Hand-over after the visit to the pressings group

The customer trims and pierces formed sheet and tube in its own plants. It wants a ceiling-mounted laser cutting robot arm for every trimming cell, because the floor below has to stay free for loading. It needs 200 a year. The arms run two shifts, and the plants' own fitters repair them at the group's expense. They want to change nozzles, protective windows, hoses and cables at the cell, and cut on the same line afterwards without teaching the path again. Cost matters: this is a mid-priced machine, and they pay for uptime before looks.

**What it must do**
- Carry 20 kg at the tool flange, cutting head included, with a reach of 1,811 mm to the wrist centre.
- Serve stations through 300° round its vertical axis.
- Come back to a point within ±0.1 mm.
- Hold the nozzle about 1 mm off the sheet, although pressings lie up to 7 mm above or below their taught height.

**What it must fit**
- The portal takes four M20 bolts on 440 × 1,200 mm. Its bolting face is 1,685 mm above the work.
- The portal bears 450 kg at most, with everything that we hang on it.
- All supplies come from above. Control cabinet (200 V servo supply), laser, chiller and gas store are the customer's.
- The laser (1070 nm) arrives by a 7 mm armoured fibre with a QBH plug. The fibre's bend radius should stay above 200 mm.
- Nitrogen comes at up to 20 bar, cooling water at 4 bar.

**Surroundings**
- Spatter, metal dust and oil mist. They ask for IP54 on the arm and IP67 near the cut.

---

**What the brief means at the joints**

The worst static case is the arm stretched level with 20 kg on the flange. I place the load's centre 224 mm from the last bending axis, which is 124 mm in front of the flange. Link masses are estimates until castings are weighed.

- Shoulder: (46×0.32 + 23×0.84 + 23×1.29 + 4×1.67 + 20×1.89) × 9.81 ≈ 1,060 N m.
- Elbow: (23×0.05 + 23×0.50 + 4×0.88 + 20×1.10) × 9.81 ≈ 375 N m.
- Wrist bend: 20 × 9.81 × 0.224 = 44 N m.

**Design decisions**

1. **A jointed arm, not a gantry.** With the nozzle pointing down, the wrist centre can work about 1.6 m from the vertical axis. A gantry over that circle needs rails 3.2 m apart, and the portal's bolts are 1.2 m apart. Six axes set the nozzle's position and direction, and leave one turn free to keep the hoses clear.

2. **Two nearly equal links.** The shoulder is 150 mm off the vertical axis and the upper arm is 790 mm. The forearm is 835 mm long and set off by 250 mm: 150 + 790 + √(835² + 250²) = 1,811.6 mm. The elbow barrel (radius 84 mm) and the roll gear case (radius 88 mm) leave 78 mm between them, through which the harness reaches the hollow roll axis.

3. **A closed box overhead.** The shoulder's peak of 3,060 N m twists the member, half toward each end. A plain 6 mm channel would see about 115 MPa in uniform torsion and turn by degrees. An 8 mm web welded between the legs closes it, and the stress falls to about 2 MPa. Four ribs tie web and top. The robot stands on two pads that are faced after welding. With the arm turned toward a corner of the foot, the worst M16 bolt takes 3,060/0.424 N plus its share of the weight, about 8 kN.

4. **Iron up to the elbow, aluminium from there on.** Base, turret and upper arm are ductile iron, more than twice as stiff as aluminium in the same section. Elbow, forearm and wrist are A356. The elbow drive has only 37 N m to spare, which is 7.5 kg at the forearm's centre. An iron forearm with these walls would weigh 2.7 times as much and use that up.

5. **Cycloidal reducers carry the three main joints.** Their own bearings take the tilting load, so no separate joint bearing is needed. The shoulder and elbow motors stand in line with theirs. The vertical axis must stay open for the lines, so its motor stands beside a hollow reducer and drives it through a 25:80 spur pair. That pair's 0.14 mm of backlash comes before a 36.75:1 reduction: 0.14/80/36.75 × 1,811 = 0.09 mm in all at the wrist centre.

6. **The last two motors in the forearm.** With the motors behind the elbow, two nested drive tubes would fill the roll axis. Here both lie in a bay beside the pipe, and only their 11 mm harness passes the 50 mm bore. Hypoid pairs give high ratios in little room. Bending also turns the last axis's gears, and the controller corrects for it. At 360°/s that adds up to 60 × 12 × 1.4 = 1,008 rpm to the last motor, so the two axes can't always run at full speed together.

| Axis | Ratio | Needed, N m | Rated / peak, N m | Motor speed at full axis speed |
|---|---|---|---|---|
| J1 swivel | 117.6 | acceleration only | 980 / 2,450 | 3,820 of 4,500 rpm |
| J2 shoulder | 145 | 1,060 | 1,225 / 3,060 | 4,230 of 4,500 |
| J3 elbow | 141 | 375 | 412 / 1,029 | 4,230 of 5,000 |
| J4 roll | 67.2 | 44 | 62 / 155 | 4,030 of 5,000 |
| J5 bend | 63 | 44 | 47 / 100 | 3,780 of 5,000 |
| J6 flange | 50.4 | 22, load 112 mm off axis | 45 / 110 | 4,620 of 5,000, with J5 still |

7. **A small slide follows the sheet.** Moving the whole arm to hold a 1 mm gap would shake it. A rail in the head gives ±8.5 mm, and its actuator is rated at 100 N. Head, slide and adapter together weigh less than 7 kg, or 69 N. The nozzle is insulated and senses the gap by capacitance.

8. **Optics that survive a repair.** Lenses of 104 and 130 mm put the focus about 1 mm past the nozzle. The cover glass sits in a side drawer held by one thumb screw. Dowels at adapter, saddle and cone bring the nozzle back to its place.

9. **Process lines outside the arm.** Inside, a new hose would have to be threaded through forearm, wrist and flange. Outside, conduit and fibre hang in a saddle on a spring balancer and slide there as the arm moves. The way through the forearm holds only the wrist's harness, and this head's adapter closes the flange's bore.

10. **Stops that can be changed.** Swivel and shoulder end on buffered steel pins, the elbow on a doweled block with two buffers. In a runaway the pins are meant to bend and be changed.

**Making 200 a year**

- Sand castings, machined on their seats: base, turret, upper arm, elbow, forearm, wrist arm, wrist body. They have 1.5° of draft on most walls and 3 mm of stock on machined faces.
- Laser-cut and folded: overhead member, stainless box, brackets, stays and the roll motor's guard.
- Spur gears: 16MnCr5, hobbed, case-hardened and ground.
- Spindle, flange and cable tube: C45, with hardened and ground seal tracks.
- Head: aluminium 6061-T6, milled or turned.
- Shoulder cover: moulded ABS. Line hanger: sintered polyamide.
- Bought: motors with brakes and absolute encoders, reducers, bearings, hypoid and bevel sets, seals, slide, actuator, optics, fibre receiver, balancer, regulator.

**Cables and hoses**

- Two motor harnesses, the process lines and the fibre come down the 62 mm bore of the swivel axis.
- The arm's harness runs inside the upper arm between split glands, so it can be drawn through with its plugs on.
- The wrist's harness unplugs in the elbow and can be changed alone.

**Assembly**

1. Weld member, ribs, web and pads; face the pads.
2. Bolt the swivel reducer and centre gear into the turret, and both onto the base over the cable tube.
3. Bolt the other two reducers to the upper arm, and that to the turret; fit the large motors.
4. Fit the elbow with its stop, spindle and roll bearing, then its motor.
5. Add forearm, ring gear, rear cap and roll pinion unit.
6. Build the wrist on a bench, set the pinion bearings' preload with spacers and nuts and the gear mesh with shims, and bolt it on.
7. Draw in the harnesses; fill grease and oil.
8. Hang the arm, fit head and lines, set the zeros, centre and focus the beam.

**Check against the brief**

- 20 kg: not shown yet for standing loads, with the load's centre within 224 mm of the wrist centre and 112 mm of the flange's axis. On estimated masses the elbow needs 375 of 412 N m. The thinnest margin is at the wrist bend, 44 of 47 N m before the wrist's own weight, or 46 with the reaction of the flange's bevels. Weigh the castings and redo both sums before release; an axis over its rating needs a stronger drive. Moving 20 kg at full speed: to be tested.
- Reach 1,811 mm: met.
- 300° of swivel: met by the arm itself, 340°. With hoses and fibre on it: to be tested.
- ±0.1 mm: to be tested. The swivel's spur pair alone uses 0.09 mm of the band.
- Following 7 mm either way: met, 8.5 mm. Holding the 1 mm gap: to be tested.
- Portal bolts and height: met, with 22 mm holes on 440 × 1,200 mm and 1,530 + 155 = 1,685 mm above the work.
- Supplies from above: met, through the member's top and down its sides.
- 450 kg: not shown. 350 kg is budgeted; the welded member's plates alone come to about 130 kg, so it may be nearer 400 kg. That is a guess: all parts, cables and the load must be added up.
- Fibre bend above 200 mm: **missed**. I estimate about 70 mm over the plug and 100 mm in the saddle. Before release, the saddle and the fibre's whole run must be redrawn so that every bend stays above 200 mm.
- Nitrogen at 20 bar: fittings are rated for it. The 7 mm cover glass is under the same pressure; its stress must be worked out. The fittings' 2.5 mm bore is only 1.6 times the nozzle's area, so pressure at the cut is to be tested. Water flow at 4 bar: to be tested.
- IP54 and IP67: **missed** as drawn. The base's encoder board is open to the 90 mm line way, to the 13 mm gap under the foot between the pads, and to the swivel's 62 mm bore; each needs a seal. The slide housing gapes 2 mm toward the head and needs a bellows, and a plug in its 9 mm hole.
- Sealing after that, two-shift life, changing nozzle, window, hoses and cables at the cell, and cutting on the same line after a repair: to be tested.
- Cost: not costed.

Open limits: the controller's safety-rated zones must keep the whole arm clear of the member and its box at every swivel angle. The cabinet is the customer's; we must ask whether it has such zones. A fixed end at 125° of shoulder swing won't do: toward the member's ends the upper arm would strike a leg's corner, 708 mm from the swivel axis and 400 mm above the shoulder's, at about 120°. The controller must also end the wrist bend near 105° on the fibre's side, to be checked again once the fibre is redrawn. The model still has the old saddle and the fibre's tight bends, and it doesn't yet have these controller limits.

design.py (build123d, millimetres) builds the pieces and their assembly, and ends with product, the parts list, where each made piece names the folder of its shop programs. Its other words: bodies: what moves as one, the first standing still; joins: how the copies of a body hold; joints: a tree, each at 0 in the pose drawn; couples: gears, screws, belts and cables; cables: drawn only; order: each copy with the way it comes from, and how far; show: about six seconds of the product at work; stands: false if it is held, hung or bolted down; mounted: what a wall, door or bench holds; yearly: how many are made in a year; spec: the ratings, loads, sizes and flows of such a product; drives: what moves each axis; tools: tool points with their payload; harnesses: wires and cables with their ends, holds and runs, cut to length. Part 1 of 6:

FILE: design.py
"""Six-axis hollow-wrist arm, 20 kg and 1811 mm, that hangs overhead and carries a fibre-laser cutting head.

Each link is drawn in its own frame as if the arm stood upright: z leads away from the mounting face,
x forward, and y to the side of the motors. The frame of the base turns it all over.
"""

import itertools
import math
from functools import cache
from typing import NamedTuple

from build123d import *


# ======================================================================== axes

CEILING = 1530  # from the cutting plane up to the mounting face
J2_OUT, J2_DROP = 150, 525
UPPER_ARM, ELBOW_DROP, FOREARM, WRIST = 790, 250, 835, 100
POSE = {"J1": 12, "J2": -50, "J3": 47, "J4": 0, "J5": 3, "J6": 5}
RANGE = {"J1": (-170, 170), "J2": (-100, 160), "J3": (-175, 70), "J4": (-200, 200), "J5": (-140, 140), "J6": (-270, 270)}

BASE = Pos(0, 0, CEILING) * Rot(0, 0, -90) * Rot(180, 0, 0)
TURRET = BASE * Rot(0, 0, -POSE["J1"])
ARM = TURRET * Pos(J2_OUT, 0, J2_DROP) * Rot(0, POSE["J2"], 0)
ELBOW = ARM * Pos(0, 0, UPPER_ARM) * Rot(0, POSE["J3"], 0)
J4_CASE = ELBOW * Pos(0, 0, ELBOW_DROP)
FORE = J4_CASE * Rot(POSE["J4"], 0, 0)
J5_CASE = FORE * Pos(FOREARM, 0, 0)
HAND = J5_CASE * Rot(0, POSE["J5"], 0)
FLANGE = HAND * Rot(POSE["J6"], 0, 0)
TOOL = FLANGE * Pos(WRIST, 0, 0)

# ======================================================================== shop standards

PITCH = {3: 0.5, 4: 0.7, 5: 0.8, 6: 1, 8: 1.25, 10: 1.5, 12: 1.75, 16: 2}
CLEARANCE = {3: 3.4, 4: 4.5, 5: 5.5, 6: 6.6, 8: 9, 10: 11, 16: 18}
COUNTERBORE = {3: 6.5, 4: 8, 5: 10, 6: 11, 8: 15, 10: 18}
CAP_HEAD = {3: 5.5, 4: 7, 5: 8.5, 6: 10, 8: 13, 10: 16, 16: 24}  # ISO 4762
BUTTON_HEAD = {3: 5.7, 4: 7.6, 5: 9.5, 6: 10.5}  # ISO 7380
HEX_KEY = {3: 2.5, 4: 3, 5: 4, 6: 5, 8: 6, 10: 8, 16: 14}
SUNK_HEAD = 2.24  # ISO 10642, times the thread
LEAD_IN = 0.5
PROUD = 0.3  # a clamped bearing ring stands so far out of its seat
PILOT_PLAY = 0.08  # on the reducers' seats, which are milled round and not bored H7
M6_OVER = 0.015  # hardened dowels are ground to m6
SLIP = 0.05  # a pair of dowels is tight in one piece, and the other is reamed so much over
DOWEL_PLAY = 0.12  # a carrier is centred by its pilot, clocked by one dowel over which it slips, and carries its torque by the grip of its bolts
STOCK = 3  # on the machined faces of castings
DRAFT = 1.5
O_CORD, O_GROOVE = 3, (4, 2.3)  # cord; width and depth of its groove
AXES = {"X": (Vector(1, 0, 0), Vector(0, 1, 0), Vector(0, 0, 1)), "Y": (Vector(0, 1, 0), Vector(1, 0, 0), Vector(0, 0, 1)), "Z": (Vector(0, 0, 1), Vector(1, 0, 0), Vector(0, 1, 0))}
CENTRE = (0, 0)

# ======================================================================== outlines and patterns


def polar(radius, angle, at=CENTRE):
    return at[0] + radius * math.cos(math.radians(angle)), at[1] + radius * math.sin(math.radians(angle))


def ring(circle, count, start=0, at=CENTRE):
    return [polar(circle / 2, start + 360 * k / count, at) for k in range(count)]


def grid(us, vs):
    return [(u, v) for u in us for v in vs]


def both(size, about=0):
    return about - size, about + size


def oblong(us, vs, radius):
    """The corners (u, v, radius) of a rounded rectangle."""
    return [(us[0], vs[0], radius), (us[1], vs[0], radius), (us[1], vs[1], radius), (us[0], vs[1], radius)]


def neighbours(items):
    return zip(items[-1:] + items[:-1], items, items[1:] + items[:1])


def anticlockwise(corners):
    return corners if sum(a[0] * b[1] - a[1] * b[0] for a, b, _ in neighbours(corners)) > 0 else corners[::-1]


def bends(corners):
    """For each corner: its point, its radius, the ways in and out, and the angle that it turns to the left."""
    for a, b, c in neighbours(corners):
        into, out = Vector(b[0] - a[0], b[1] - a[1]).normalized(), Vector(c[0] - b[0], c[1] - b[1]).normalized()
        yield Vector(b[0], b[1]), b[2], into, out, math.atan2(into.cross(out).Z, into.dot(out))


def inset(corners, step):
    """The outline moved inward by step, or outward if that is negative."""
    moved = []
    for point, radius, into, out, turn in bends(anticlockwise(corners)):
        point += Vector(-into.Y - out.Y, into.X + out.X) * (step / (1 + into.dot(out)))
        moved.append((point.X, point.Y, max(radius - step * math.copysign(1, turn), 0)))
    return moved


def arcs(corners):
    """Start, middle, end and centre of each corner's arc, and its turn."""
    for point, radius, into, out, turn in bends(corners):
        leg = radius * math.tan(abs(turn) / 2)
        centre = point - into * leg + Vector(-into.Y, into.X) * math.copysign(radius, turn)
        middle = centre + (point - centre).normalized() * radius if radius else point
        yield point - into * leg, middle, point + out * leg, centre, turn


def sketch(corners, plane=Plane.XY):
    rounds, edges = list(arcs(corners)), []
    for (start, middle, end, _, _), following in zip(rounds, rounds[1:] + rounds[:1]):
        if (end - start).length > 1e-6:
            edges.append(Edge.make_three_point_arc(start, middle, end))
        if (following[0] - end).length > 1e-6:
            edges.append(Edge.make_line(end, following[0]))
    return plane.location * Face(Wire(edges))


def half_section(points, plane=Plane.XY):
    """A section to revolve about the plane's normal, from (diameter, height) or (diameter, height, radius)."""
    return sketch([(p[0] / 2, p[1], p[2] if len(p) > 2 else 0) for p in points], Plane(plane.origin, plane.x_dir, -plane.y_dir))


# ======================================================================== features, shared with the machining programs


class Side(NamedTuple):
    """A face that looks along an axis. Places on it are the other two coordinates, in the order x, y, z."""

    normal: str
    level: float
    frame: Location = Location()

    def point(self, at=CENTRE, depth=0):
        n, u, v = AXES[self.normal[1]]
        return (self.frame * Pos(n * self.below(depth).level + u * at[0] + v * at[1])).position

    def plane(self, at=CENTRE, depth=0):
        origin = self.point(at, depth)
        return Plane(origin, self.point((at[0] + 1, at[1]), depth) - origin, self.point(at, depth - 1) - origin)

    def place(self, at=CENTRE, depth=0):
        return self.plane(at, depth).location

    def below(self, depth):
        return self._replace(level=self.level - depth * int(self.normal[0] + "1"))

    def flipped(self):
        return self._replace(normal={"+": "-", "-": "+"}[self.normal[0]] + self.normal[1])

    def sketch(self, corners, depth=0):
        plane = self.plane(depth=depth)
        return sketch(anticlockwise([(*tuple(plane.to_local_coords(self.point(c, depth)))[:2], c[2]) for c in corners]), plane)


class Holes(NamedTuple):
    """Like holes. A pitch makes them tapped; sink is a counterbore (diameter, depth), cone a countersink, above the stock over the face, spare the drilling past a reamer's end."""

    name: str
    side: Side
    points: list
    d: float
    depth: float
    pitch: float = 0
    through: bool = False
    sink: tuple = ()
    cone: float = 0
    reamed: bool = False
    above: float = 0
    spare: float = 2

    @property
    def drilled(self):
        return self.depth + (0 if self.through else 3 * self.pitch + self.spare * self.reamed)

    def cut(self):
        d, core = self.d, self.d - self.pitch - 0.2 * self.reamed
        point = 0.18 * core * (core <= 25)  # larger drills are flat-bottomed
        if self.sink:
            wall = [(self.sink[0], self.above), (self.sink[0], -self.sink[1]), (d, -self.sink[1])]
        elif self.cone:
            wall = [(self.cone, 0), (d, (d - self.cone) / 2)]
        else:
            wall = [(d, self.above)]
        wall.append((d, -self.depth))
        if self.through:
            wall.append((0, -self.depth))
        else:
            wall += [(core, -self.depth), (core, -self.drilled)] * (core < d) + [(0, -self.drilled - point)]
        drill = Solid.revolve(half_section([(0, wall[0][1]), *dict.fromkeys(wall)]), 360, Axis.Z)
        add([self.side.place(at) * drill for at in self.points], mode=Mode.SUBTRACT)


def tapped(name, side, points, d, depth, pitch=0, **more):
    return Holes(name, side, points, d, depth, pitch or PITCH[d], **more)


def cleared(name, side, points, d, depth, sink=0, sunk=False, **more):
    return Holes(name, side, points, CLEARANCE[d], depth, through=True, sink=(COUNTERBORE[d], sink) if sink else (), cone=SUNK_HEAD * d * sunk, **more)


def zero_hole(side, at, depth=6):
    """At an axis's zero, gauge pins in this hole and in its fellow on the next link lie in one plane with the axis."""
    return Holes("pin hole of the zero gauge", side, [at], 4, depth, reamed=True, above=1, spare=0)


class Seat(NamedTuple):
    """A stepped bore: (diameter, depth) from the widest on. Diameters in fits are H7 and have a lead-in; cored is the hole that is there before, in all steps or in each."""

    name: str
    side: Side
    at: tuple
    steps: list
    fits: tuple = ()
    above: float = 0
    cored: float = 0

    def cut(self):
        wall, top = [], self.above
        for d, depth in self.steps:
            wall += [(d + 2 * LEAD_IN, top), (d, top - LEAD_IN)] if d in self.fits else [(d, top)]
            wall.append((d, top := -depth))
        plane = self.side.plane(self.at)
        revolve(half_section([(0, self.above), *wall, (0, top)], plane), Axis(plane.origin, plane.z_dir), mode=Mode.SUBTRACT)


class Spigot(NamedTuple):
    """A stepped pin, (diameter, depth) from its end on, that is left when all round it is cut away as far as outside."""

    name: str
    side: Side
    at: tuple
    steps: list
    outside: float

    def cut(self):
        wall, top = [], 0
        for d, depth in self.steps:
            wall += [(d - 2 * LEAD_IN, top), (d, top - LEAD_IN), (d, top := -depth)]
        plane = self.side.plane(self.at)
        revolve(half_section([(self.outside, 0), *wall, (self.outside, top)], plane), Axis(plane.origin, plane.z_dir), mode=Mode.SUBTRACT)


class Groove(NamedTuple):
    """The groove of a face O-ring with that bore."""

    name: str
    side: Side
    at: tuple
    bore: float

    def cut(self):
        plane, inner = self.side.plane(self.at), self.bore + O_CORD - O_GROOVE[0]
        revolve(half_section(oblong((inner, inner + 2 * O_GROOVE[0]), (-O_GROOVE[1], 0), 0), plane), Axis(plane.origin, plane.z_dir), mode=Mode.SUBTRACT)


class Pocket(NamedTuple):
    name: str
    side: Side
    corners: list
    depth: float
    above: float = 0

    def cut(self):
        extrude(self.side.sketch(self.corners, self.depth), self.depth + self.above, self.side.plane().z_dir, mode=Mode.SUBTRACT)


class Flat(NamedTuple):
    """A face from which the stock is milled, between us and between vs."""

    name: str
    side: Side
    us: tuple
    vs: tuple
    above: float = STOCK + 2

    def cut(self):
        extrude(self.side.sketch(oblong(self.us, self.vs, 0)), self.above, self.side.plane().z_dir, mode=Mode.SUBTRACT)


def machine(*features):
    for feature in features:
        feature.cut()


# ======================================================================== blanks


class Block(NamedTuple):
    """A plate or block: its outline on a side."""

    side: Side
    corners: list
    thick: float

    def build(self):
        extrude(self.side.sketch(self.corners), self.thick, -self.side.plane().z_dir)


class Folded(NamedTuple):
    """Sheet bent about y: the middle of its section in (x, z), thickness, inside radius and the ends in y."""

    path: list
    thick: float
    radius: float
    ys: tuple

    def build(self):
        left, right = [], []
        for k, (point, _, into, out, turn) in enumerate(bends([(*p, 0) for p in self.path])):
            into, out = out if k == 0 else into, into if k == len(self.path) - 1 else out
            aside = Vector(-into.Y - out.Y, into.X + out.X) * (self.thick / 2 / (1 + into.dot(out)))
            bent = 0 < k < len(self.path) - 1
            left.append((*tuple(point + aside)[:2], bent * (self.radius + self.thick * (turn < 0))))
            right.append((*tuple(point - aside)[:2], bent * (self.radius + self.thick * (turn > 0))))
        Block(Side("+Y", self.ys[1]), left + right[::-1], self.ys[1] - self.ys[0]).build()


class Turned(NamedTuple):
    """A round piece along z. Outside and bore are steps (diameter, up to z) from start on; a third size is a cone's end diameter."""

    start: float
    outside: list
    bore: list = []
    edge: float = LEAD_IN

    def line(self, steps, out):
        """The wall as (diameter, z), with its edges broken; out is 1 for the outside and -1 for the bore."""
        points, z = [], self.start
        for k, (d, end, *cone) in enumerate(steps):
            far = cone[0] if cone else d
            before = (d - steps[k - 1][2 if len(steps[k - 1]) > 2 else 0]) * out if k else 99
            after = (far - steps[k + 1][0]) * out if k + 1 < len(steps) else 99
            cut = 2 * self.edge * out
            points += [(d - cut, z), (d, z + self.edge)] if before > 2.5 * self.edge and not cone else [(d, z)]
            points += [(far, end - self.edge), (far - cut, end)] if after > 2.5 * self.edge and not cone else [(far, end)]
            z = end
        return [p for p, q in zip(points, [None] + points) if p != q]

    @property
    def end(self):
        return self.outside[-1][1]

    def build(self, plane=Plane.XY):
        inside = self.line(self.bore, -1) if self.bore else [(0, self.start), (0, self.end)]
        revolve(half_section(self.line(self.outside, 1) + inside[::-1], plane), Axis(plane.origin, plane.z_dir))


def spin(points, plane=Plane.XY, mode=Mode.ADD):
    revolve(half_section(points, plane), Axis(plane.origin, plane.z_dir), mode=mode)


def rod(d, start, end, at=CENTRE, mode=Mode.ADD, plane=Plane.XY):
    add(plane.location * Pos(*at, min(start, end)) * Solid.make_cylinder(d / 2, abs(end - start)), mode=mode)


@cache
def drafted(normal, parting, corners, height, edge, draft):
    side = Side(normal, parting)
    with BuildPart() as lump:
        extrude(side.sketch(list(corners)), height, taper=draft)
        if edge:
            fillet(lump.faces().sort_by(Axis(side.point(), side.plane().z_dir))[-1].edges(), edge)
    return lump.part


def slab(axis, parting, corners, reach, edge=0, draft=DRAFT):
    """A lump of a casting: widest at the parting, drafted from there to each level in reach, with rounded edges."""
    for level in reach:
        add(drafted("+-"[level < parting] + axis, parting, tuple(corners), abs(level - parting), edge, draft))


def eased(rows, count):
    """Rows at even steps, on curves that pass through the given ones and never overshoot."""
    rates = [[(v - u) / (b[0] - a[0]) for u, v in zip(a, b)] for a, b in zip(rows, rows[1:])]
    slopes = [rates[0], *([2 * p * q / (p + q) if p * q > 0 else 0 for p, q in zip(a, b)] for a, b in zip(rates, rates[1:])), rates[-1]]
    for step in range(count):
        s = rows[0][0] + (rows[-1][0] - rows[0][0]) * step / (count - 1)
        k = max(i for i in range(len(rows) - 1) if rows[i][0] <= s)
        h = rows[k + 1][0] - rows[k][0]
        t = (s - rows[k][0]) / h
        yield [(1 + 2 * t) * (1 - t) ** 2 * a + t * (1 - t) ** 2 * h * p + t * t * (3 - 2 * t) * b + t * t * (t - 1) * h * q for a, b, p, q in zip(rows[k], rows[k + 1], slopes[k], slopes[k + 1])]


def waisted(low, high, parting, left, right, low_radius, high_radius):
    """A limb's section: u runs along the mould's pull from low to high, and the flanks lean in from the parting."""
    under, over = (math.tan(math.radians(DRAFT)) * size for size in (parting - low, high - parting))
    return [(low, left + under, low_radius), (parting, left, 0), (high, left + over, high_radius), (high, right - over, high_radius), (parting, right, 0), (low, right - under, low_radius)]


class Gear(NamedTuple):
    """Involute spur teeth, 20 degrees, between two heights; a tooth points along +x."""

    module: float
    teeth: int
    start: float
    end: float
    thinned: float = 0.06  # in modules

    @property
    def pitch(self):
        return self.module * self.teeth

    @property
    def tip(self):
        return self.pitch + 2 * self.module

    @property
    def backlash(self):
        return self.thinned * self.module

    def space(self):
        """The section of a tooth space that lies along +x."""
        m, r = self.module, self.pitch / 2
        base, root = r * math.cos(math.radians(20)), r - 1.25 * m

        def gap(radius):  # half the angle of a tooth space
            roll = math.acos(min(base / radius, 1))
            return math.degrees((math.pi * m / 2 + self.backlash) / (2 * r) + math.tan(roll) - roll - math.tan(math.radians(20)) + math.radians(20))

        flank = [(radius, gap(radius)) for radius in (root + 0.35 * m, r, r + 1.2 * m)]
        foot = flank[0][1] - math.degrees(0.22 * m / root)
        right, left = ([polar(radius, way * angle) for radius, angle in flank] for way in (-1, 1))
        corners = [right[-1], (r + 2 * m, 0), left[-1]], [left[0], polar(root, foot), polar(root, -foot), right[0]]
        lines = [Edge.make_line(a, b) for run in corners for a, b in zip(run, run[1:])]
        return Face(Wire([Edge.make_three_point_arc(*right), Edge.make_three_point_arc(*left), *lines]))

    def cut(self):
        space = Solid.extrude(self.space(), (0, 0, self.end - self.start))
        add([Pos(0, 0, self.start) * Rot(0, 0, 360 * (k + 0.5) / self.teeth) * space for k in range(self.teeth)], mode=Mode.SUBTRACT)


class Bevel(NamedTuple):
    """Straight bevel teeth for shafts at right angles. The cone's apex is the origin, it opens toward +z, and a tooth points along +x."""

    module: float
    teeth: int
    mate: int
    face: float

    @property
    def cone(self):
        return math.atan2(self.teeth, self.mate)

    @property
    def distance(self):
        return self.module * math.hypot(self.teeth, self.mate) / 2

    def rim(self):
        """The blank round the teeth as (diameter, z): under the root at the inner end, the two tips, and under the root at the outer end."""
        inner, sin, cos = 1 - self.face / self.distance, math.sin(self.cone), math.cos(self.cone)
        return [(2 * share * (self.distance * sin + high * self.module * cos), share * (self.distance * cos - high * self.module * sin)) for share, high in ((inner, -1.7), (inner, 1), (1, 1), (1, -1.7))]

    def cut(self):
        spur = Gear(self.module, self.teeth / math.cos(self.cone), 0, 0)
        section = Rot(0, math.degrees(self.cone), 0) * Pos(-spur.pitch / 2, 0, self.distance) * spur.space().outer_wire()
        space = Solid.make_loft([section.scale(share, (0, 0, 0)) for share in (0.95 - self.face / self.distance, 1.05)], True)
        add([Rot(0, 0, 360 * (k + 0.5) / self.teeth) * space for k in range(self.teeth)], mode=Mode.SUBTRACT)


class Hypoid(NamedTuple):
    """A pinion with a few threads that lies off centre on the face of a ring gear. Its head and the ring's teeth each reach from one size to the other."""

    ratio: int  # turns of the pinion to one of the ring, each about its own z
    starts: int
    lead: float  # negative for a left hand
    root: float
    tip: float
    head: tuple
    ring: tuple

    @property
    def pitch(self):
        return abs(self.lead) / self.starts

    @property
    def teeth(self):
        return abs(self.ratio) * self.starts

    def thickness(self, d):
        """Of a thread, along the axis, at that diameter."""
        return self.pitch / 2 - (d - (self.root + self.tip) / 2) * math.tan(math.radians(HYPOID_FLANK))

    def cut_threads(self):
        lead, first = abs(self.lead), math.floor(self.head[0] / self.pitch) - self.starts - 1
        groove = [(d / 2, self.pitch / 2 + way * (self.pitch - self.thickness(d)) / 2, 0) for d, way in ((self.root, -1), (self.tip + 0.4, -1), (self.tip + 0.4, 1), (self.root, 1))]
        turn = Solid.sweep(sketch(groove, Plane.XZ), Edge.make_helix(lead, lead, self.root / 2, lefthand=self.lead < 0), is_frenet=True)
        for k in range(first, math.ceil(self.head[1] / self.pitch)):
            add(Pos(0, 0, k * self.pitch) * turn, mode=Mode.SUBTRACT)

    def cut_spaces(self, ring, pinion):
        """The ring's tooth spaces are what a thread sweeps as the two turn together; ring and pinion are their places."""
        seen, axis = Plane(pinion.inverse() * ring), Plane(ring.inverse() * pinion)
        middle, down = axis.from_local_coords((0, 0, sum(self.head) / 2)), math.atan2(-seen.z_dir.Y, -seen.z_dir.X)
        bearing, floor = math.degrees(math.atan2(middle.Y, middle.X)), middle.Z - self.tip / 2 - HYPOID_ROOM

        def flanks(d, z):
            angles = []
            for angle in (bearing + step / 4 for step in range(-160, 161)):
                point = seen.from_local_coords((*polar(d / 2, angle), z))
                if (across := 2 * math.hypot(point.X, point.Y)) < self.tip + 2.2 * HYPOID_ROOM:
                    along = point.Z - self.lead * (down + math.remainder(math.atan2(point.Y, point.X) - down, math.tau)) / math.tau
                    angles += [angle + 360 * place / (self.lead * self.ratio) for place in both(self.thickness(across) / 2 + HYPOID_PLAY, along)]
            return [(*polar(d / 2, angle), z) for angle in (min(angles), max(angles))]

        def level(z):
            left, right = zip(*(flanks(self.ring[0] - 0.5 + (self.ring[1] - self.ring[0] + 1) * k / 4, z) for k in range(5)))
            return Wire([Edge.make_spline(list(map(Vector, left))), Edge.make_line(left[-1], right[-1]), Edge.make_spline(list(map(Vector, right[::-1]))), Edge.make_line(right[0], left[0])])

        space = Solid.make_loft([level(floor + share * (self.tip - self.root) / 2) for share in (0, 0.2, 1.02)], True)
        add([Rot(0, 0, 360 * k / self.teeth) * space for k in range(self.teeth)], mode=Mode.SUBTRACT)


HYPOID_FLANK, HYPOID_ROOM, HYPOID_PLAY = 20, 0.2, 0.04  # degrees; room over the tips; play on each flank, which the shims take up


def key_height(shaft, key):
    """From the axis to the top of a DIN 6885 key."""
    return shaft / 2 + 0.4 * key


def keyway(shaft, key, start, end):
    extrude(sketch(oblong((0, key_height(shaft, key) + 0.2), both(key / 2), 0), Plane.XY.offset(start)), end - start, (0, 0, 1), mode=Mode.SUBTRACT)


def keyed(shaft, key, start, end):
    """The key that a bought shaft comes with."""
    Block(Side("+X", key_height(shaft, key)), oblong(both(key / 2), (start, end), key / 2), key).build()


def key_seat(shaft, key, start, end):
    return Pocket("key seat", Side("+X", shaft / 2), oblong(both(key / 2), (start, end), key / 2), shaft / 2 + key - key_height(shaft, key))


def piece(blank, *features):
    """A blank and the features that are machined into it."""
    with BuildPart() as made:
        blank.build()
        machine(*features)
    return made.part


def threads(*groups):
    """The tapped holes of a bought piece."""
    return [{"male": False, "d": h.d, "pitch": h.pitch, "from": list(h.side.point(at)), "to": list(h.side.point(at, h.depth))} for h in groups for at in h.points]


def thread(d, pitch, start, end, male=True):
    return {"male": male, "d": d, "pitch": pitch, "from": [0, 0, start], "to": [0, 0, end]}


TOP = Side("+Z", 0)


# ======================================================================== standard parts


def hexagon(flats, start, end, mode=Mode.ADD):
    extrude(sketch([(*p, 0) for p in ring(flats / math.cos(math.radians(30)), 6)], Plane.XY.offset(start)), end - start, (0, 0, 1), mode=mode)


@cache
def make_screw(standard, d, length):
    tip = [(0, -length), (d - 1, -length), (d, 0.5 - length)]
    with BuildPart() as screw:
        if standard == "ISO4762":
            spin([*tip, (d, 0), (CAP_HEAD[d], 0), (CAP_HEAD[d], 0.9 * d), (CAP_HEAD[d] - 0.2 * d, d), (0, d)])
            hexagon(HEX_KEY[d], 0.45 * d, d, Mode.SUBTRACT)
        elif standard == "ISO7380":
            spin([*tip, (d, 0), (BUTTON_HEAD[d], 0), (BUTTON_HEAD[d], 0.1 * d), (0.8 * BUTTON_HEAD[d], 0.37 * d), (0.9 * d, 0.55 * d), (0, 0.55 * d)])
            hexagon(0.6 * d, 0.2 * d, d, Mode.SUBTRACT)
        elif standard == "ISO10642":
            spin([*tip, (d, (1 - SUNK_HEAD) * d / 2), (SUNK_HEAD * d, 0), (0, 0)])
            hexagon(0.6 * d, -0.4 * d, 0, Mode.SUBTRACT)
        else:
            spin([*tip, (d, 0), (0, 0)])
            hexagon(d / 2, -d / 2, 0, Mode.SUBTRACT)
    return screw.part


@cache
def make_ring(bore, outside, width):
    """A washer or spacer."""
    return piece(Turned(0, [(outside, width)], [(bore, width)], 0.1))


@cache
def make_pin(d, length):
    return piece(Turned(0, [(d, length)], edge=0.1 * d))


def make_key(seat):
    """A DIN 6885 A key as it lies in its seat."""
    return piece(Block(seat.side.below(seat.depth - 2 * seat.corners[0][2]), seat.corners, 2 * seat.corners[0][2]))


def make_nut(d, flats, height):
    with BuildPart() as nut:
        hexagon(flats, 0, height)
        spin([(d, 0), (flats, 0), (1.2 * flats, 0.06 * flats), (1.2 * flats, height - 0.06 * flats), (flats, height), (d, height)], mode=Mode.INTERSECT)
    return nut.part


@cache
def make_o_ring(bore):
    with BuildPart() as seal:
        Torus((bore + O_CORD) / 2, O_CORD / 2)
    return seal.part


def make_lip_seal(shaft, outside, width):
    """The air side lies on z = 0."""
    with BuildPart() as seal:
        spin([(shaft + 2, 0), (outside, 0), (outside, width), (outside - 3, width), (outside - 3, 1.5), (shaft + 5, 1.5), (shaft + 5, width - 1), (shaft, width - 1), (shaft, width - 2)])
    return seal.part


BALL_BEARINGS = {"7002": (15, 32, 9), "6901": (12, 24, 6), "6816": (80, 100, 10)}  # bore, outside, width; the first is an angular contact bearing, mounted in an opposed pair


@cache
def make_ball_ring(size, outer):
    bore, outside, width = BALL_BEARINGS[size]
    race = bore + 0.32 * (outside - bore)
    return piece(Turned(0, [(outside if outer else race, width)], [(race + 0.6 if outer else bore, width)], 0.2))


# Taper roller bearing 30202
TAPER_ROLLER_BEARING_BORE = 15  # bore
TAPER_ROLLER_BEARING_OD = 35  # outside diameter
TAPER_ROLLER_BEARING_T = 11.75  # width in all, back to back
TAPER_ROLLER_BEARING_B = 11  # width of the inner ring
TAPER_ROLLER_BEARING_CW = 10  # width of the outer ring
TAPER_ROLLER_BEARING_RI = 0.6  # inner ring: corner radius at the back, smallest
TAPER_ROLLER_BEARING_RO = 0.6  # outer ring: corner radius at the back, smallest
TAPER_ROLLER_BEARING_ROLLER = 4.7  # roller diameter, middle
TAPER_ROLLER_BEARING_N = 14  # rollers
TAPER_ROLLER_BEARING_ANGLE = 13.134  # outer raceway from the axis
TAPER_ROLLER_BEARING_LEAN = 11.067  # roller axis from the shaft's axis
TAPER_ROLLER_BEARING_APEX = -57.987  # height where the cones meet
TAPER_ROLLER_BEARING_S = 65.118  # from there to the roller's middle


def make_taper_roller_bearing_outer_ring():
    slope = math.tan(math.radians(TAPER_ROLLER_BEARING_ANGLE))
    with BuildPart() as ring:
        Cylinder(TAPER_ROLLER_BEARING_OD / 2, TAPER_ROLLER_BEARING_CW, align=(Align.CENTER, Align.CENTER, Align.MIN))
        fillet(ring.edges().filter_by(GeomType.CIRCLE).sort_by(Axis.Z)[0], TAPER_ROLLER_BEARING_RO)
        Cone(0.04 - TAPER_ROLLER_BEARING_APEX * slope, 0.04 + (TAPER_ROLLER_BEARING_CW - TAPER_ROLLER_BEARING_APEX) * slope, TAPER_ROLLER_BEARING_CW, align=(Align.CENTER, Align.CENTER, Align.MIN), mode=Mode.SUBTRACT)
    return ring.part


def make_taper_roller_bearing_inner_ring():
    half = math.radians(TAPER_ROLLER_BEARING_ANGLE - TAPER_ROLLER_BEARING_LEAN)  # the roller's own taper
    slope = math.tan(math.radians(TAPER_ROLLER_BEARING_LEAN) - half)
    long = 0.68 * TAPER_ROLLER_BEARING_B
    low, high = TAPER_ROLLER_BEARING_T - 0.87 * TAPER_ROLLER_BEARING_B, TAPER_ROLLER_BEARING_T - 0.19 * TAPER_ROLLER_BEARING_B  # the raceway lies between two ribs
    r_low, r_high = (low - TAPER_ROLLER_BEARING_APEX) * slope + 0.05, (high - TAPER_ROLLER_BEARING_APEX) * slope + 0.05
    cage = (TAPER_ROLLER_BEARING_BORE + TAPER_ROLLER_BEARING_OD) / 4 + 0.2 * TAPER_ROLLER_BEARING_ROLLER
    flare = 0.41 * TAPER_ROLLER_BEARING_B * math.tan(math.radians(TAPER_ROLLER_BEARING_LEAN))
    with BuildPart() as ring:
        with Locations((0, 0, (low + high) / 2)):
            Cone(cage - flare, cage + flare, 0.82 * TAPER_ROLLER_BEARING_B)
            Cone(cage - flare - 0.12 * TAPER_ROLLER_BEARING_ROLLER, cage + flare - 0.12 * TAPER_ROLLER_BEARING_ROLLER, 0.82 * TAPER_ROLLER_BEARING_B, mode=Mode.SUBTRACT)
        with Locations(*[Rot(0, 0, 360 * k / TAPER_ROLLER_BEARING_N) * Pos(0, 0, TAPER_ROLLER_BEARING_APEX) * Rot(0, TAPER_ROLLER_BEARING_LEAN, 0) * Pos(0, 0, TAPER_ROLLER_BEARING_S) for k in range(TAPER_ROLLER_BEARING_N)]):
            Cone((TAPER_ROLLER_BEARING_S - long / 2) * math.tan(half), (TAPER_ROLLER_BEARING_S + long / 2) * math.tan(half), long)
        with BuildSketch(Plane.XZ):
            Polygon((TAPER_ROLLER_BEARING_BORE / 2, TAPER_ROLLER_BEARING_T - TAPER_ROLLER_BEARING_B), (r_low + 0.12 * TAPER_ROLLER_BEARING_ROLLER, TAPER_ROLLER_BEARING_T - TAPER_ROLLER_BEARING_B), (r_low + 0.12 * TAPER_ROLLER_BEARING_ROLLER, low), (r_low, low), (r_high, high),
                    (r_high + 0.35 * TAPER_ROLLER_BEARING_ROLLER, high), (r_high + 0.35 * TAPER_ROLLER_BEARING_ROLLER, TAPER_ROLLER_BEARING_T), (TAPER_ROLLER_BEARING_BORE / 2, TAPER_ROLLER_BEARING_T), align=None)
        revolve(axis=Axis.Z)
        fillet(ring.edges().filter_by(GeomType.CIRCLE).group_by(Axis.Z)[-1].sort_by(SortBy.RADIUS)[0], TAPER_ROLLER_BEARING_RI)
    return ring.part


SHANK, TAPER_CUP, TAPER_CONE, TAPER_WIDE = TAPER_ROLLER_BEARING_BORE, TAPER_ROLLER_BEARING_OD, TAPER_ROLLER_BEARING_B, TAPER_ROLLER_BEARING_T
CUP_SEAT = TAPER_CUP - 0.03  # P7
TAPER_SHOULDER = 29  # behind the cup
SHIM, SHANK_SPACER, SHANK_NUT = (SHANK, 21, 0.5), 20, (25, 5)  # DIN 988, chosen at assembly; outside of the spacers; outside and width of a KM 2


def make_shank_nut():
    with BuildPart() as nut:
        Turned(0, [(21, 1, SHANK_NUT[0]), SHANK_NUT], [(SHANK, SHANK_NUT[1])], 0.3).build()
        for turn in range(0, 360, 90):
            add(Rot(0, 0, turn) * Solid.make_box(4, 4, SHANK_NUT[1], Plane((SHANK_NUT[0] / 2 - 2, -2, 0))), mode=Mode.SUBTRACT)
    return nut.part


class Crossed(NamedTuple):
    """A crossed roller bearing; the row of rollers is drawn as a ridge on the inner ring."""

    bore: float
    outside: float
    width: float
    circle: float
    roller: float


def make_crossed_ring(size, outer, *holes):
    middle, half = size.width / 2, 0.7 * size.roller
    race, back = (size.circle + 0.5, size.outside) if outer else (size.circle - 0.3, size.bore)
    with BuildPart() as bearing:
        spin([(back, 0), (race, 0), (race, middle - half), (race + 2 * half, middle), (race, middle + half), (race, size.width), (back, size.width)])
        machine(*holes)
    return bearing.part


GLAND_THREAD, GLAND_NUT = 10, 24


@cache
def make_gland(size, bundle):
    """A nylon gland in two halves, which close round a harness that has its plugs; its thread points to -z. Drawn as one."""
    flats = size + 5
    with BuildPart() as gland:
        spin([(0, -GLAND_THREAD), (size, -GLAND_THREAD), (size, 0), (size, GLAND_NUT - 4), (bundle + 4, GLAND_NUT), (0, GLAND_NUT)])
        hexagon(flats, 0, 5)
        hexagon(flats, 9, 18)
        spin([(0, -GLAND_THREAD), (size - 4, -GLAND_THREAD), (size - 4, 8), (bundle, 14), (bundle, GLAND_NUT), (0, GLAND_NUT)], mode=Mode.SUBTRACT)
    return gland.part


CLIP_WALL, CLIP_WIDE, CLIP_LEGS = 2.3, 12, 2


def clip_centre(bundle):
    """From a P-clip's screw to the bundle: across, and up."""
    return bundle / 2 + CLIP_WALL + 5.5, bundle / 2 + CLIP_WALL


@cache
def make_clip(bundle):
    """Its band opens to take the bundle; drawn closed."""
    across, up = clip_centre(bundle)
    with BuildPart() as clip:
        Block(Side("+Z", CLIP_LEGS), oblong((-6, across), both(CLIP_WIDE / 2), 2), CLIP_LEGS).build()
        rod(2 * up, *both(CLIP_WIDE / 2), plane=Side("+Y", 0).plane((across, up)))
        rod(bundle, *both(CLIP_WIDE), mode=Mode.SUBTRACT, plane=Side("+Y", 0).plane((across, up)))
        rod(5.3, 0, CLIP_LEGS, mode=Mode.SUBTRACT)
    return clip.part


class Clip(NamedTuple):
    """A P-clip on a side: where its screw is, which way the loop lies from there, and the bundle's diameter."""

    side: Side
    at: tuple
    turn: float
    bundle: float

    @property
    def place(self):
        return self.side.place(self.at) * Rot(0, 0, self.turn)


def clip_holes(clips, depth, **more):
    return tapped("clip screws", clips[0].side, [clip.at for clip in clips], 5, depth, **more)


PLUG_THREAD = 8


@cache
def make_plug(size, collar):
    """A DIN 908 screw plug, or a sight glass of that outline."""
    with BuildPart() as plug:
        Turned(-PLUG_THREAD, [(size, 0), (collar, 3)]).build()
        hexagon(size / 2, -1, 3, Mode.SUBTRACT)
    return plug.part


PORT, FITTING_THREAD, FITTING_LENGTH = 6, 4, 18  # gas and water ports are M6


@cache
def make_fitting():
    """A straight push-in fitting for 6 mm tube."""
    with BuildPart() as fitting:
        Turned(-FITTING_THREAD, [(PORT, 0), (10, FITTING_LENGTH - 3), (11.5, FITTING_LENGTH)], [(2.5, FITTING_LENGTH - 1), (6, FITTING_LENGTH)], 0.3).build()
        hexagon(11, 0, 5)
        rod(2.5, 0, 5, mode=Mode.SUBTRACT)
    return fitting.part


# ======================================================================== servo motors, bought


class Motor(NamedTuple):
    """The mounting face is z = 0, with the shaft toward -z and the key and sockets toward +x. Ends are heights."""

    frame: float
    pilot: tuple
    circle: float
    bolt: int
    flange_end: float
    stator_end: float
    brake_end: float
    cap_end: float
    shaft: float
    shoulder: float
    reach: float
    key: float
    screw: int

    def bolts(self, at=CENTRE, start=45):
        return ring(self.circle, 4, start, at)

    @property
    def bolt_holes(self):
        return cleared("motor bolts", Side("+Z", self.flange_end), self.bolts(), self.bolt, self.flange_end)

    @property
    def shaft_hole(self):
        return tapped("shaft end", Side("-Z", -self.reach), [CENTRE], self.screw, 2.5 * self.screw)

    @property
    def journal(self):
        return self.shaft + 6

    @property
    def cap(self):
        return 0.9 * self.frame

    @property
    def sockets(self):
        """The mouths of the power and encoder sockets: on the side of a large motor, on the end of a small one."""
        if self.frame < 60:
            return [Side("+Z", self.cap_end + 8).place((x, 0)) for x in (11, -11)]
        return Side("+X", self.frame / 2 + 16).place((0, self.stator_end - 16)), Side("+X", self.cap / 2 + 12).place((0, self.brake_end + 20))


LARGE_MOTOR = Motor(130, (110, 5), 145, 8, 14, 122, 162, 204, 22, 8, 50, 6, 8)
ELBOW_MOTOR = Motor(110, (95, 4), 130, 8, 10, 56, 78, 124, 19, 6, 40, 6, 6)
SMALL_MOTOR = Motor(55, (40, 2.5), 63, 4, 8, 62, 82, 100, 9, 3, 25, 3, 4)


def octagon(flats, start, end):
    Block(Side("+Z", end), [(*p, flats / 12) for p in ring(flats / math.cos(math.radians(22.5)), 8, 22.5)], end - start).build()


def make_motor_housing(m):
    with BuildPart() as housing:
        Block(Side("+Z", m.flange_end), oblong(both(m.frame / 2), both(m.frame / 2), m.frame / 7), m.flange_end).build()
        rod(m.pilot[0] - 0.03, -m.pilot[1], 0)
        octagon(m.frame - 2, m.flange_end, m.stator_end)
        if m.frame > 60:
            rod(26, -20, 0, plane=Plane(m.sockets[0]))
        machine(m.bolt_holes, Seat("stator bore", Side("+Z", m.stator_end), CENTRE, [(0.86 * m.frame, m.stator_end - m.flange_end), (2 * m.journal, m.stator_end - 1), (m.journal + 1, m.stator_end + m.pilot[1])]))
    return housing.part


def make_motor_winding(m):
    start, end = m.flange_end + 2, m.stator_end - 2
    heads = 0.15 * (end - start)
    return piece(Turned(start, [(0.78 * m.frame, start + heads), (0.86 * m.frame, end - heads), (0.78 * m.frame, end)], [(0.5 * m.frame + 1, end)]))


def make_motor_bearing(m):
    return make_ring(m.journal + 0.06, 2 * m.journal, m.flange_end - 2)


def make_motor_brake(m):
    """The rear shield with the second bearing's seat, and the brake's coil and springs."""
    with BuildPart() as brake:
        octagon(m.frame - 4, m.stator_end, m.brake_end)
        machine(Seat("rear bearing", Side("-Z", m.stator_end), CENTRE, [(2 * m.journal, m.flange_end - 2), (m.journal + 1, m.brake_end - m.stator_end)]))
        rod(0.7 * m.frame + 2, m.brake_end - 8, m.brake_end - 3, mode=Mode.SUBTRACT)
    return brake.part


def make_motor_encoder(m):
    """The red cap over the encoder."""
    with BuildPart() as cap:
        spin([(0, m.brake_end), (m.cap, m.brake_end), (m.cap, m.brake_end + 0.45 * (m.cap_end - m.brake_end), 3), (0.8 * m.cap, m.cap_end, m.frame / 16), (0, m.cap_end)])
        for at in ring(m.cap, 4, 45):
            rod(m.frame / 6, m.brake_end + 5, m.cap_end, at, Mode.SUBTRACT)
        if m.frame > 60:
            rod(14, -20, 0, plane=Plane(m.sockets[1]))
        else:
            for socket in m.sockets:
                rod(12, -10, 0, plane=Plane(socket))
        rod(0.6 * m.cap, m.brake_end, m.cap_end - 4, mode=Mode.SUBTRACT)
    return cap.part


def make_motor_rotor(m):
    """Shaft, magnets, brake disc and code disc."""
    heads = 0.15 * (m.stator_end - m.flange_end)
    with BuildPart() as rotor:
        Turned(-m.reach, [(m.shaft, -m.shoulder), (m.journal, m.flange_end + heads), (0.5 * m.frame, m.stator_end - heads), (m.journal, m.brake_end - 7.5), (0.7 * m.frame, m.brake_end - 3.5),
                          (m.journal, m.brake_end + 8), (0.5 * m.cap, m.brake_end + 10)], edge=0.3).build()
        keyed(m.shaft, m.key, 2 - m.reach, -m.shoulder - 3)
        machine(m.shaft_hole)
    return rotor.part


# ======================================================================== cycloidal reducers, bought


class Reducer(NamedTuple):
    """The carrier's output face is z = 0 and the input comes from +z. The inside is laid out as usual, with the spur wheels as their pitch circles."""

    outside: float
    pilot: float
    flange: tuple
    length: float
    hub: float
    bore: float
    hub_circle: float
    hub_bolt: int
    spread: tuple
    dowel: tuple  # diameter, length, and angle from a crank
    case_circle: float
    case_bolt: int
    case_count: int
    crank_circle: float
    crank: float
    teeth: tuple  # of the input gear and of a planet wheel
    pins: int
    planets: float  # where their wheels begin

    @property
    def ratio(self):
        return 1 + self.pins * self.teeth[1] / self.teeth[0]

    @property
    def sun(self):
        return self.crank_circle * self.teeth[0] / sum(self.teeth)

    @property
    def planet(self):
        return self.crank_circle - self.sun

    def dowel_holes(self, side):
        return Holes("dowel of the carrier", side, [polar(self.hub_circle / 2, self.dowel[2])], self.dowel[0], self.dowel[1] / 2 + 0.5, reamed=True)

    def hub_bolts(self, at=CENTRE):
        return [polar(self.hub_circle / 2, post + angle, at) for post in (60, 180, 300) for angle in self.spread]

    def case_bolts(self, at=CENTRE):
        return ring(self.case_circle, self.case_count, 90 if self.case_count % 4 else 0, at)

    @property
    def case_seat(self):
        return self.pilot + PILOT_PLAY

    @property
    def hub_seat(self):
        return self.hub + PILOT_PLAY

    @property
    def race(self):
        return self.pilot - 10

    @property
    def cheek(self):
        return round(0.3 * self.length)

    @property
    def disc(self):
        return (self.length - 2 * self.cheek - 3) / 2


J1_REDUCER = Reducer(250, 208, (11, 73), 81, 176, 93, 152, 10, (-16, 0, 16), (10, 24, 25), 232, 8, 10, 135, 22, (48, 33), 52, 83)
J2_REDUCER = Reducer(221, 186, (7, 35), 70, 160, 41, 130, 10, (-27, -9, 9, 27), (10, 24, 21), 202, 10, 12, 69, 22, (15, 54), 40, 2)
J3_REDUCER = Reducer(159, 133, (6, 28), 58, 108, 29, 86, 8, (-22, 0, 22), (8, 20, 19), 146, 6, 12, 50.4, 16, (14, 49), 40, 60)
RACE_WIDE, PLANET_WIDE, ECCENTRIC = 10, 7, 0.45


def make_reducer_case(r, bolts):
    with BuildPart() as case:
        Turned(r.flange[0], [(r.outside, r.flange[1]), (r.pilot - 0.03, r.length)], [(r.hub + 0.2, r.cheek - RACE_WIDE), (r.race, r.length - r.cheek + RACE_WIDE), (r.hub + 0.2, r.length)]).build()
        machine(bolts)
    return case.part


def make_reducer_carrier(r, bolts):
    with BuildPart() as carrier:
        Turned(0, [(r.hub - 0.03, r.length)], [(r.bore, r.length)]).build()
        rod(r.hub, r.cheek, r.length - r.cheek, mode=Mode.SUBTRACT)
        for at in r.hub_bolts():
            rod(1.8 * r.hub_bolt, r.cheek, r.length - r.cheek, at)
        for at in ring(r.crank_circle, 3):
            rod(r.crank, 5, r.length, at, Mode.SUBTRACT)
            if r.planets < r.length:
                rod(r.planet + 3, 0, r.planets + PLANET_WIDE + 1, at, Mode.SUBTRACT)
        machine(bolts, r.dowel_holes(Side("-Z", 0))._replace(d=r.dowel[0] + DOWEL_PLAY))
    return carrier.part


def make_reducer_bearing(r):
    return make_ring(r.hub + 0.05, r.race, RACE_WIDE)


def make_reducer_disc(r):
    with BuildPart() as disc:
        with BuildSketch():
            with BuildLine():
                for k in range(r.pins - 1):
                    ThreePointArc(*(polar(r.race / 2 - depth, 360 * (k + part) / (r.pins - 1)) for depth, part in ((3.5, 0), (0.5, 0.5), (3.5, 1))))
            make_face()
            Circle(r.bore / 2 + ECCENTRIC, mode=Mode.SUBTRACT)
            with Locations(*r.hub_bolts()):
                Circle(0.9 * r.hub_bolt + ECCENTRIC, mode=Mode.SUBTRACT)
            with Locations(*ring(r.crank_circle, 3)):
                Circle(r.crank / 2 + ECCENTRIC, mode=Mode.SUBTRACT)
        extrude(amount=r.disc)
    return disc.part


def make_reducer_crank(r):
    """A crankshaft with its planet wheel."""
    with BuildPart() as crank:
        rod(r.crank, 5, max(r.length, r.planets))
        Turned(r.planets, [(r.planet - 0.1, r.planets + PLANET_WIDE)]).build()
    return crank.part


def hub_screw(m, blank):
    """The set screw in an input gear's hub, which bears on the motor's key."""
    hub = blank.outside[-1][0] / 2
    return tapped("set screw", Side("+X", hub), [(0, -m.shoulder - 10)], 6, hub - m.shaft / 2, through=True)


def make_input_gear(m, blank):
    """The reducer's input gear, keyed on the motor's shaft; its pinion lies beyond the shaft's end."""
    with BuildPart() as gear:
        blank.build()
        machine(Seat("bore", Side("+Z", blank.end), CENTRE, [(m.shaft + 0.02, m.reach - m.shoulder + 1)], (m.shaft + 0.02,)), hub_screw(m, blank))
        keyway(m.shaft, m.key, -m.reach, -m.shoulder)
    return gear.part


# ======================================================================== overhead member and box

MEMBER_HALF, MEMBER_THICK, MEMBER_DEEP, MEMBER_END = 280, 6, 125, 650
MEMBER_TOP, MEMBER_FRONT, MEMBER_BACK = Side("-Z", -155), Side("+X", MEMBER_HALF), Side("-X", -MEMBER_HALF)
MEMBER_MIDDLE = MEMBER_TOP.level + MEMBER_THICK / 2
MEMBER = Folded([(x * (MEMBER_HALF - MEMBER_THICK / 2), z) for x, z in ((-1, MEMBER_DEEP), (-1, MEMBER_MIDDLE), (1, MEMBER_MIDDLE), (1, MEMBER_DEEP))],
                MEMBER_THICK, MEMBER_THICK, both(MEMBER_END))  # the portal's beam from column to column
LINE_WAY, GAS_WAY, GAS_WAY_AT = 90, 18, (20, -230)
FOOT_BOLTS = grid(both(150), both(150))  # the robot's foot, four M16
PANEL_LEVEL, SERVICE_HALF = 104, 88
PANEL_SCREWS, SERVICE_SCREWS = grid(both(180), [PANEL_LEVEL]), grid(both(SERVICE_HALF + 18), [PANEL_LEVEL])
CABLE_PIPE, PIPE_WALL, PIPE_BEND, PIPE_OUT, PIPE_LEVEL = 30, 2, 45, 328, 66
CORD_AT, ARM_LEVEL = (485, -415), -36  # the balancer hangs so far out that its cord swings clear of box and regulator
CLEAT_SCREWS, BRACKET_SCREWS, BALANCER_SCREWS = grid(both(29), [2]), grid([-402], (45, 100)), grid([CORD_AT[1]], (-120, -70))
LINE_STAY_SCREWS = grid([-78], both(30))


def line_ways(side, thick):
    """Through the beam's top and its web."""
    return [Holes("way of the process lines", side, [CENTRE], LINE_WAY, thick, through=True), Holes("way of the gas hose", side, [GAS_WAY_AT], GAS_WAY, thick, through=True)]


MEMBER_CUTOUTS = [
    *line_ways(MEMBER_TOP, MEMBER_THICK),
    Holes("ways to the foot nuts", MEMBER_TOP, FOOT_BOLTS, 40, MEMBER_THICK, through=True),
    Holes("column bolts", MEMBER_TOP, grid(both(220), both(MEMBER_END - 50)), 22, MEMBER_THICK, through=True),
    Holes("cable pipe", MEMBER_FRONT, [(0, PIPE_LEVEL)], CABLE_PIPE + 1, MEMBER_THICK, through=True),
    Pocket("service opening", MEMBER_BACK, oblong(both(SERVICE_HALF), (62, MEMBER_DEEP + 16), 12), MEMBER_THICK),
]
MEMBER_THREADS = [
    tapped("front panel, cleat, bracket and balancer arm", MEMBER_FRONT, PANEL_SCREWS + CLEAT_SCREWS + BRACKET_SCREWS + BALANCER_SCREWS, 6, MEMBER_THICK, through=True),
    tapped("rear panel and service cover", MEMBER_BACK, PANEL_SCREWS + SERVICE_SCREWS, 6, MEMBER_THICK, through=True),
    tapped("line stay", MEMBER_TOP, LINE_STAY_SCREWS, 6, MEMBER_THICK, through=True),
    MEMBER_EARTH := tapped("earth screw", MEMBER_TOP, [(-228, 80)], 5, MEMBER_THICK, through=True),
]


def make_overhead_member():
    return piece(MEMBER, *MEMBER_CUTOUTS, *MEMBER_THREADS)


# A ribbed web, welded in between the legs, closes the beam to a box, and the robot stands on two pads that are faced after welding
PAD_THICK, WEB_HALF, SUPPLY_BUNDLE = 13, MEMBER_HALF - MEMBER_THICK, 13
WEB = Block(Side("+Z", -PAD_THICK), oblong(both(WEB_HALF), both(MEMBER_END), 2), 8)
WEB_TOP = WEB.side.below(WEB.thick).flipped()
WEB_CUTOUTS = [*line_ways(WEB_TOP, WEB.thick), cleared("foot bolts", WEB_TOP, FOOT_BOLTS, 16, WEB.thick)]
SUPPLY_CLIP = Clip(WEB.side, (208, -300), 0, SUPPLY_BUNDLE)
WEB_THREAD = clip_holes([SUPPLY_CLIP], WEB.thick, through=True)
RIBS_AT, RIB_TOP = (-540, -200, 200, 540), MEMBER_TOP.level + MEMBER_THICK
RIB = Block(Side("+Y", MEMBER_THICK / 2), [(-WEB_HALF, WEB_TOP.level, 0), (WEB_HALF, WEB_TOP.level, 0), (WEB_HALF, RIB_TOP, 10), (-WEB_HALF, RIB_TOP, 10)], MEMBER_THICK)
PAD_ENDS, PAD_MIDDLE = both(182), 143
PAD = Block(Side("+Z", 2), oblong(PAD_ENDS, both(39, PAD_MIDDLE), 10), PAD_THICK + 2)
PAD_HOLES = cleared("foot bolts", PAD.side, FOOT_BOLTS[1::2], 16, PAD.thick)
FOOT_DOWELS, FOOT_PIN = [(110, 150), (-110, -150)], (10, 20)
HOSE_BUSH = Turned(-WEB.thick, [(GAS_WAY + 0.4, 0), (GAS_WAY + 6, 2)], [(GAS_WAY - 4, 2)])
PAD_CUTS = [Flat("mounting face", TOP, PAD_ENDS, both(40, PAD_MIDDLE), 2), Holes("foot dowel", TOP, FOOT_DOWELS[:1], FOOT_PIN[0], 9, reamed=True)]


def make_member_web():
    return piece(WEB, *WEB_CUTOUTS, WEB_THREAD)


def make_member_rib():
    return piece(RIB)

def make_mounting_pad():
    return piece(PAD, PAD_HOLES, *PAD_CUTS)


PANEL, BOX_TOP, BOX_BOTTOM, BOX_HALF, BOX_RIM = 2, 84, 275, 290, 34
END_PANEL = Folded([(MEMBER_HALF + PANEL / 2, BOX_TOP), (MEMBER_HALF + PANEL / 2, BOX_BOTTOM - PANEL / 2), (MEMBER_HALF - BOX_RIM, BOX_BOTTOM - PANEL / 2)], PANEL, PANEL, both(BOX_HALF))
END_PANEL_HOLES = cleared("panel screws", MEMBER_FRONT.below(-PANEL), PANEL_SCREWS, 6, PANEL)
REAR_PANEL_CUTOUTS = [  # the connector plate comes out through the opening with its board and cells
    Pocket("service opening", END_PANEL_HOLES.side, oblong(both(SERVICE_HALF), (BOX_TOP - 16, 256), 12), PANEL),
    cleared("cover screws", END_PANEL_HOLES.side, SERVICE_SCREWS, 6, PANEL),
]
SERVICE_COVER = Block(END_PANEL_HOLES.side.below(-PANEL), oblong(both(SERVICE_HALF + 32), (92, 268), 6), PANEL)  # the cabinet's cables leave over its top edge
SERVICE_COVER_HOLES = cleared("screws", SERVICE_COVER.side, SERVICE_SCREWS, 6, PANEL)
SIDE_HALF = 276
SIDE_PANEL = Folded([(SIDE_HALF - PANEL / 2, MEMBER_DEEP + 1), (SIDE_HALF - PANEL / 2, BOX_BOTTOM - 1.5 * PANEL), (SIDE_HALF - BOX_RIM, BOX_BOTTOM - 1.5 * PANEL)], PANEL, PANEL, both(MEMBER_HALF - PANEL))
UNION, UNION_END, UNION_KNEE, STRIP = 14, 18, 20, 5
UNION_HOLE = Holes("gas union", Side("+X", SIDE_HALF), [(90, 235)], UNION + 0.5, PANEL, through=True)
REGULATOR_AT, STAY_FOOT_SCREW = (-436, 185), 252
UNION_PANEL_HOLE = cleared("regulator stay", Side("-X", SIDE_HALF - PANEL), [(STAY_FOOT_SCREW, REGULATOR_AT[1])], 5, PANEL)


def make_front_panel():
    return piece(END_PANEL, END_PANEL_HOLES)


def make_rear_panel():
    return piece(END_PANEL, END_PANEL_HOLES, *REAR_PANEL_CUTOUTS)


def make_service_cover():
    return piece(SERVICE_COVER, SERVICE_COVER_HOLES)


def make_union_panel():
    return piece(SIDE_PANEL, UNION_HOLE, UNION_PANEL_HOLE)


def make_side_panel():
    return piece(SIDE_PANEL)


PIPE_TOP, PIPE_END = MEMBER_TOP.level - 20, MEMBER_HALF - 30


def make_cable_pipe():
    """Leads the gas and the regulator's cable down the beam's front, and in under the web."""
    with BuildPart() as pipe:
        with BuildLine(Plane.XZ) as centre:
            FilletPolyline((PIPE_OUT, PIPE_TOP), (PIPE_OUT, PIPE_LEVEL), (PIPE_END, PIPE_LEVEL), radius=PIPE_BEND)
        with BuildSketch(Plane((PIPE_OUT, 0, PIPE_TOP))):
            Circle(CABLE_PIPE / 2)
            Circle(CABLE_PIPE / 2 - PIPE_WALL, mode=Mode.SUBTRACT)
        sweep(path=centre.line)
    return pipe.part


CLEAT_FRONT = Side("+X", PIPE_OUT + 24)
CLEAT = Block(Side("+Z", 20), [(MEMBER_HALF, -42, 2), (CLEAT_FRONT.level, -42, 10), (CLEAT_FRONT.level, 42, 10), (MEMBER_HALF, 42, 2)], 36)
CLEAT_BORE = Seat("bore of the pipe", CLEAT.side, (PIPE_OUT, 0), [(CABLE_PIPE + 0.4, CLEAT.thick)])
CLEAT_HOLES = cleared("cleat screws", CLEAT_FRONT, CLEAT_SCREWS, 6, CLEAT_FRONT.level - MEMBER_HALF, sink=30)
CLEAT_LOCK = tapped("set screw", CLEAT_FRONT, [(0, CLEAT_SCREWS[0][1])], 6, 10, through=True)


def make_cable_cleat():
    return piece(CLEAT, CLEAT_BORE, CLEAT_HOLES, CLEAT_LOCK)


REGULATOR_SCREWS = grid(both(14, REGULATOR_AT[0]), [REGULATOR_AT[1]])
REGULATOR_BRACKET = Block(MEMBER_FRONT.below(-6), [(-387, 28, 5), (-387, 245, 5), (-464, 245, 5), (-464, 130, 5), (-417, 130, 5), (-417, 28, 5)], 6)
REGULATOR_BRACKET_HOLES = cleared("bracket screws", REGULATOR_BRACKET.side, BRACKET_SCREWS, 6, REGULATOR_BRACKET.thick)
BRACKET_STAY_HOLE = cleared("regulator stay", REGULATOR_BRACKET.side, [(BRACKET_SCREWS[0][0], REGULATOR_AT[1])], 5, REGULATOR_BRACKET.thick)
REGULATOR_THREADS = tapped("regulator", REGULATOR_BRACKET.side, REGULATOR_SCREWS, 5, REGULATOR_BRACKET.thick, through=True)
REGULATOR_PORTS = Holes("ways to the socket and the inlet", REGULATOR_BRACKET.side, grid([REGULATOR_AT[0]], both(14, REGULATOR_AT[1])), 18, REGULATOR_BRACKET.thick, through=True)


def make_regulator_bracket():
    return piece(REGULATOR_BRACKET, REGULATOR_BRACKET_HOLES, BRACKET_STAY_HOLE, REGULATOR_PORTS, REGULATOR_THREADS)


REGULATOR_STAY = Folded([(MEMBER_HALF - STRIP / 2, 412), (MEMBER_HALF - STRIP / 2, SIDE_HALF + STRIP / 2), (STAY_FOOT_SCREW - 12, SIDE_HALF + STRIP / 2)], STRIP, STRIP, both(15))
REGULATOR_STAY_THREADS = [
    tapped("bracket", MEMBER_FRONT, [(0, -BRACKET_SCREWS[0][0])], 5, STRIP, through=True), tapped("box", Side("-Z", SIDE_HALF), [(STAY_FOOT_SCREW, 0)], 5, STRIP, through=True)]


def make_regulator_stay():
    """Braces the bracket's lower end against the side of the box."""
    return piece(REGULATOR_STAY, *REGULATOR_STAY_THREADS)


REGULATOR = Block(REGULATOR_BRACKET.side.below(-40), oblong(both(22, REGULATOR_AT[0]), both(24, REGULATOR_AT[1]), 4), 40)
REGULATOR_HOLES = cleared("regulator screws", REGULATOR.side, REGULATOR_SCREWS, 5, REGULATOR.thick, sink=15)
REGULATOR_AXIS = (REGULATOR.side.level - REGULATOR.thick / 2, REGULATOR_AT[0])
REGULATOR_OUTLET, OUTLET_AT = Side("+Z", REGULATOR_AT[1] + 55), (REGULATOR_AXIS[0], REGULATOR_AT[0] + 36)


def make_gas_regulator():
    """A proportional valve for the cutting gas, with its knob above, an elbow on its outlet at the side, and its inlet and socket at the back."""
    with BuildPart() as regulator:
        REGULATOR.build()
        Turned(REGULATOR_AT[1] - 70, [(34, REGULATOR_AT[1] - 45), (26, REGULATOR_AT[1]), (36, REGULATOR_AT[1] + 54)], edge=1.5).build(TOP.plane(REGULATOR_AXIS))
        rod(12, 0, OUTLET_AT[1] - REGULATOR_AT[0], plane=Side("+Y", REGULATOR_AT[0]).plane((OUTLET_AT[0], REGULATOR_AT[1] + 14)))
        Turned(REGULATOR_AT[1] + 4, [(16, REGULATOR_AT[1] + 34), (13, REGULATOR_OUTLET.level)], edge=1).build(TOP.plane(OUTLET_AT))
        machine(REGULATOR_HOLES)
    return regulator.part


UNION_MOUTH = Side("+Y", 26).place((0, UNION_KNEE))


def make_gas_union():
    """A bulkhead elbow from 8 mm tube outside to 6 mm inside."""
    with BuildPart() as union:
        Turned(-UNION_END, [(UNION, UNION_KNEE + 8)]).build()
        hexagon(17, 0, 5)
        Turned(-UNION_MOUTH.position.Y, [(13, 0)]).build(Plane(UNION_MOUTH))
        rod(6, -UNION_END, UNION_KNEE + 4, mode=Mode.SUBTRACT)
        rod(5, -UNION_MOUTH.position.Y, 0, mode=Mode.SUBTRACT, plane=Plane(UNION_MOUTH))
    return union.part


BALANCER_ARM = Folded([(MEMBER_HALF + MEMBER_THICK / 2, -135), (MEMBER_HALF + MEMBER_THICK / 2, ARM_LEVEL - MEMBER_THICK / 2), (CORD_AT[0] + 20, ARM_LEVEL - MEMBER_THICK / 2)],
                      MEMBER_THICK, MEMBER_THICK, both(20, CORD_AT[1]))
BALANCER_ARM_HOLES = [cleared("screws", MEMBER_FRONT.below(-MEMBER_THICK), BALANCER_SCREWS, 6, MEMBER_THICK), cleared("stud of the balancer", Side("+Z", ARM_LEVEL), [CORD_AT], 8, MEMBER_THICK)]
BALANCER_DRUM, BALANCER_DEEP, DRUM_AT, BALANCER_STUD, CORD_MOUTH = 84, 66, (-30, 88), 18, 136
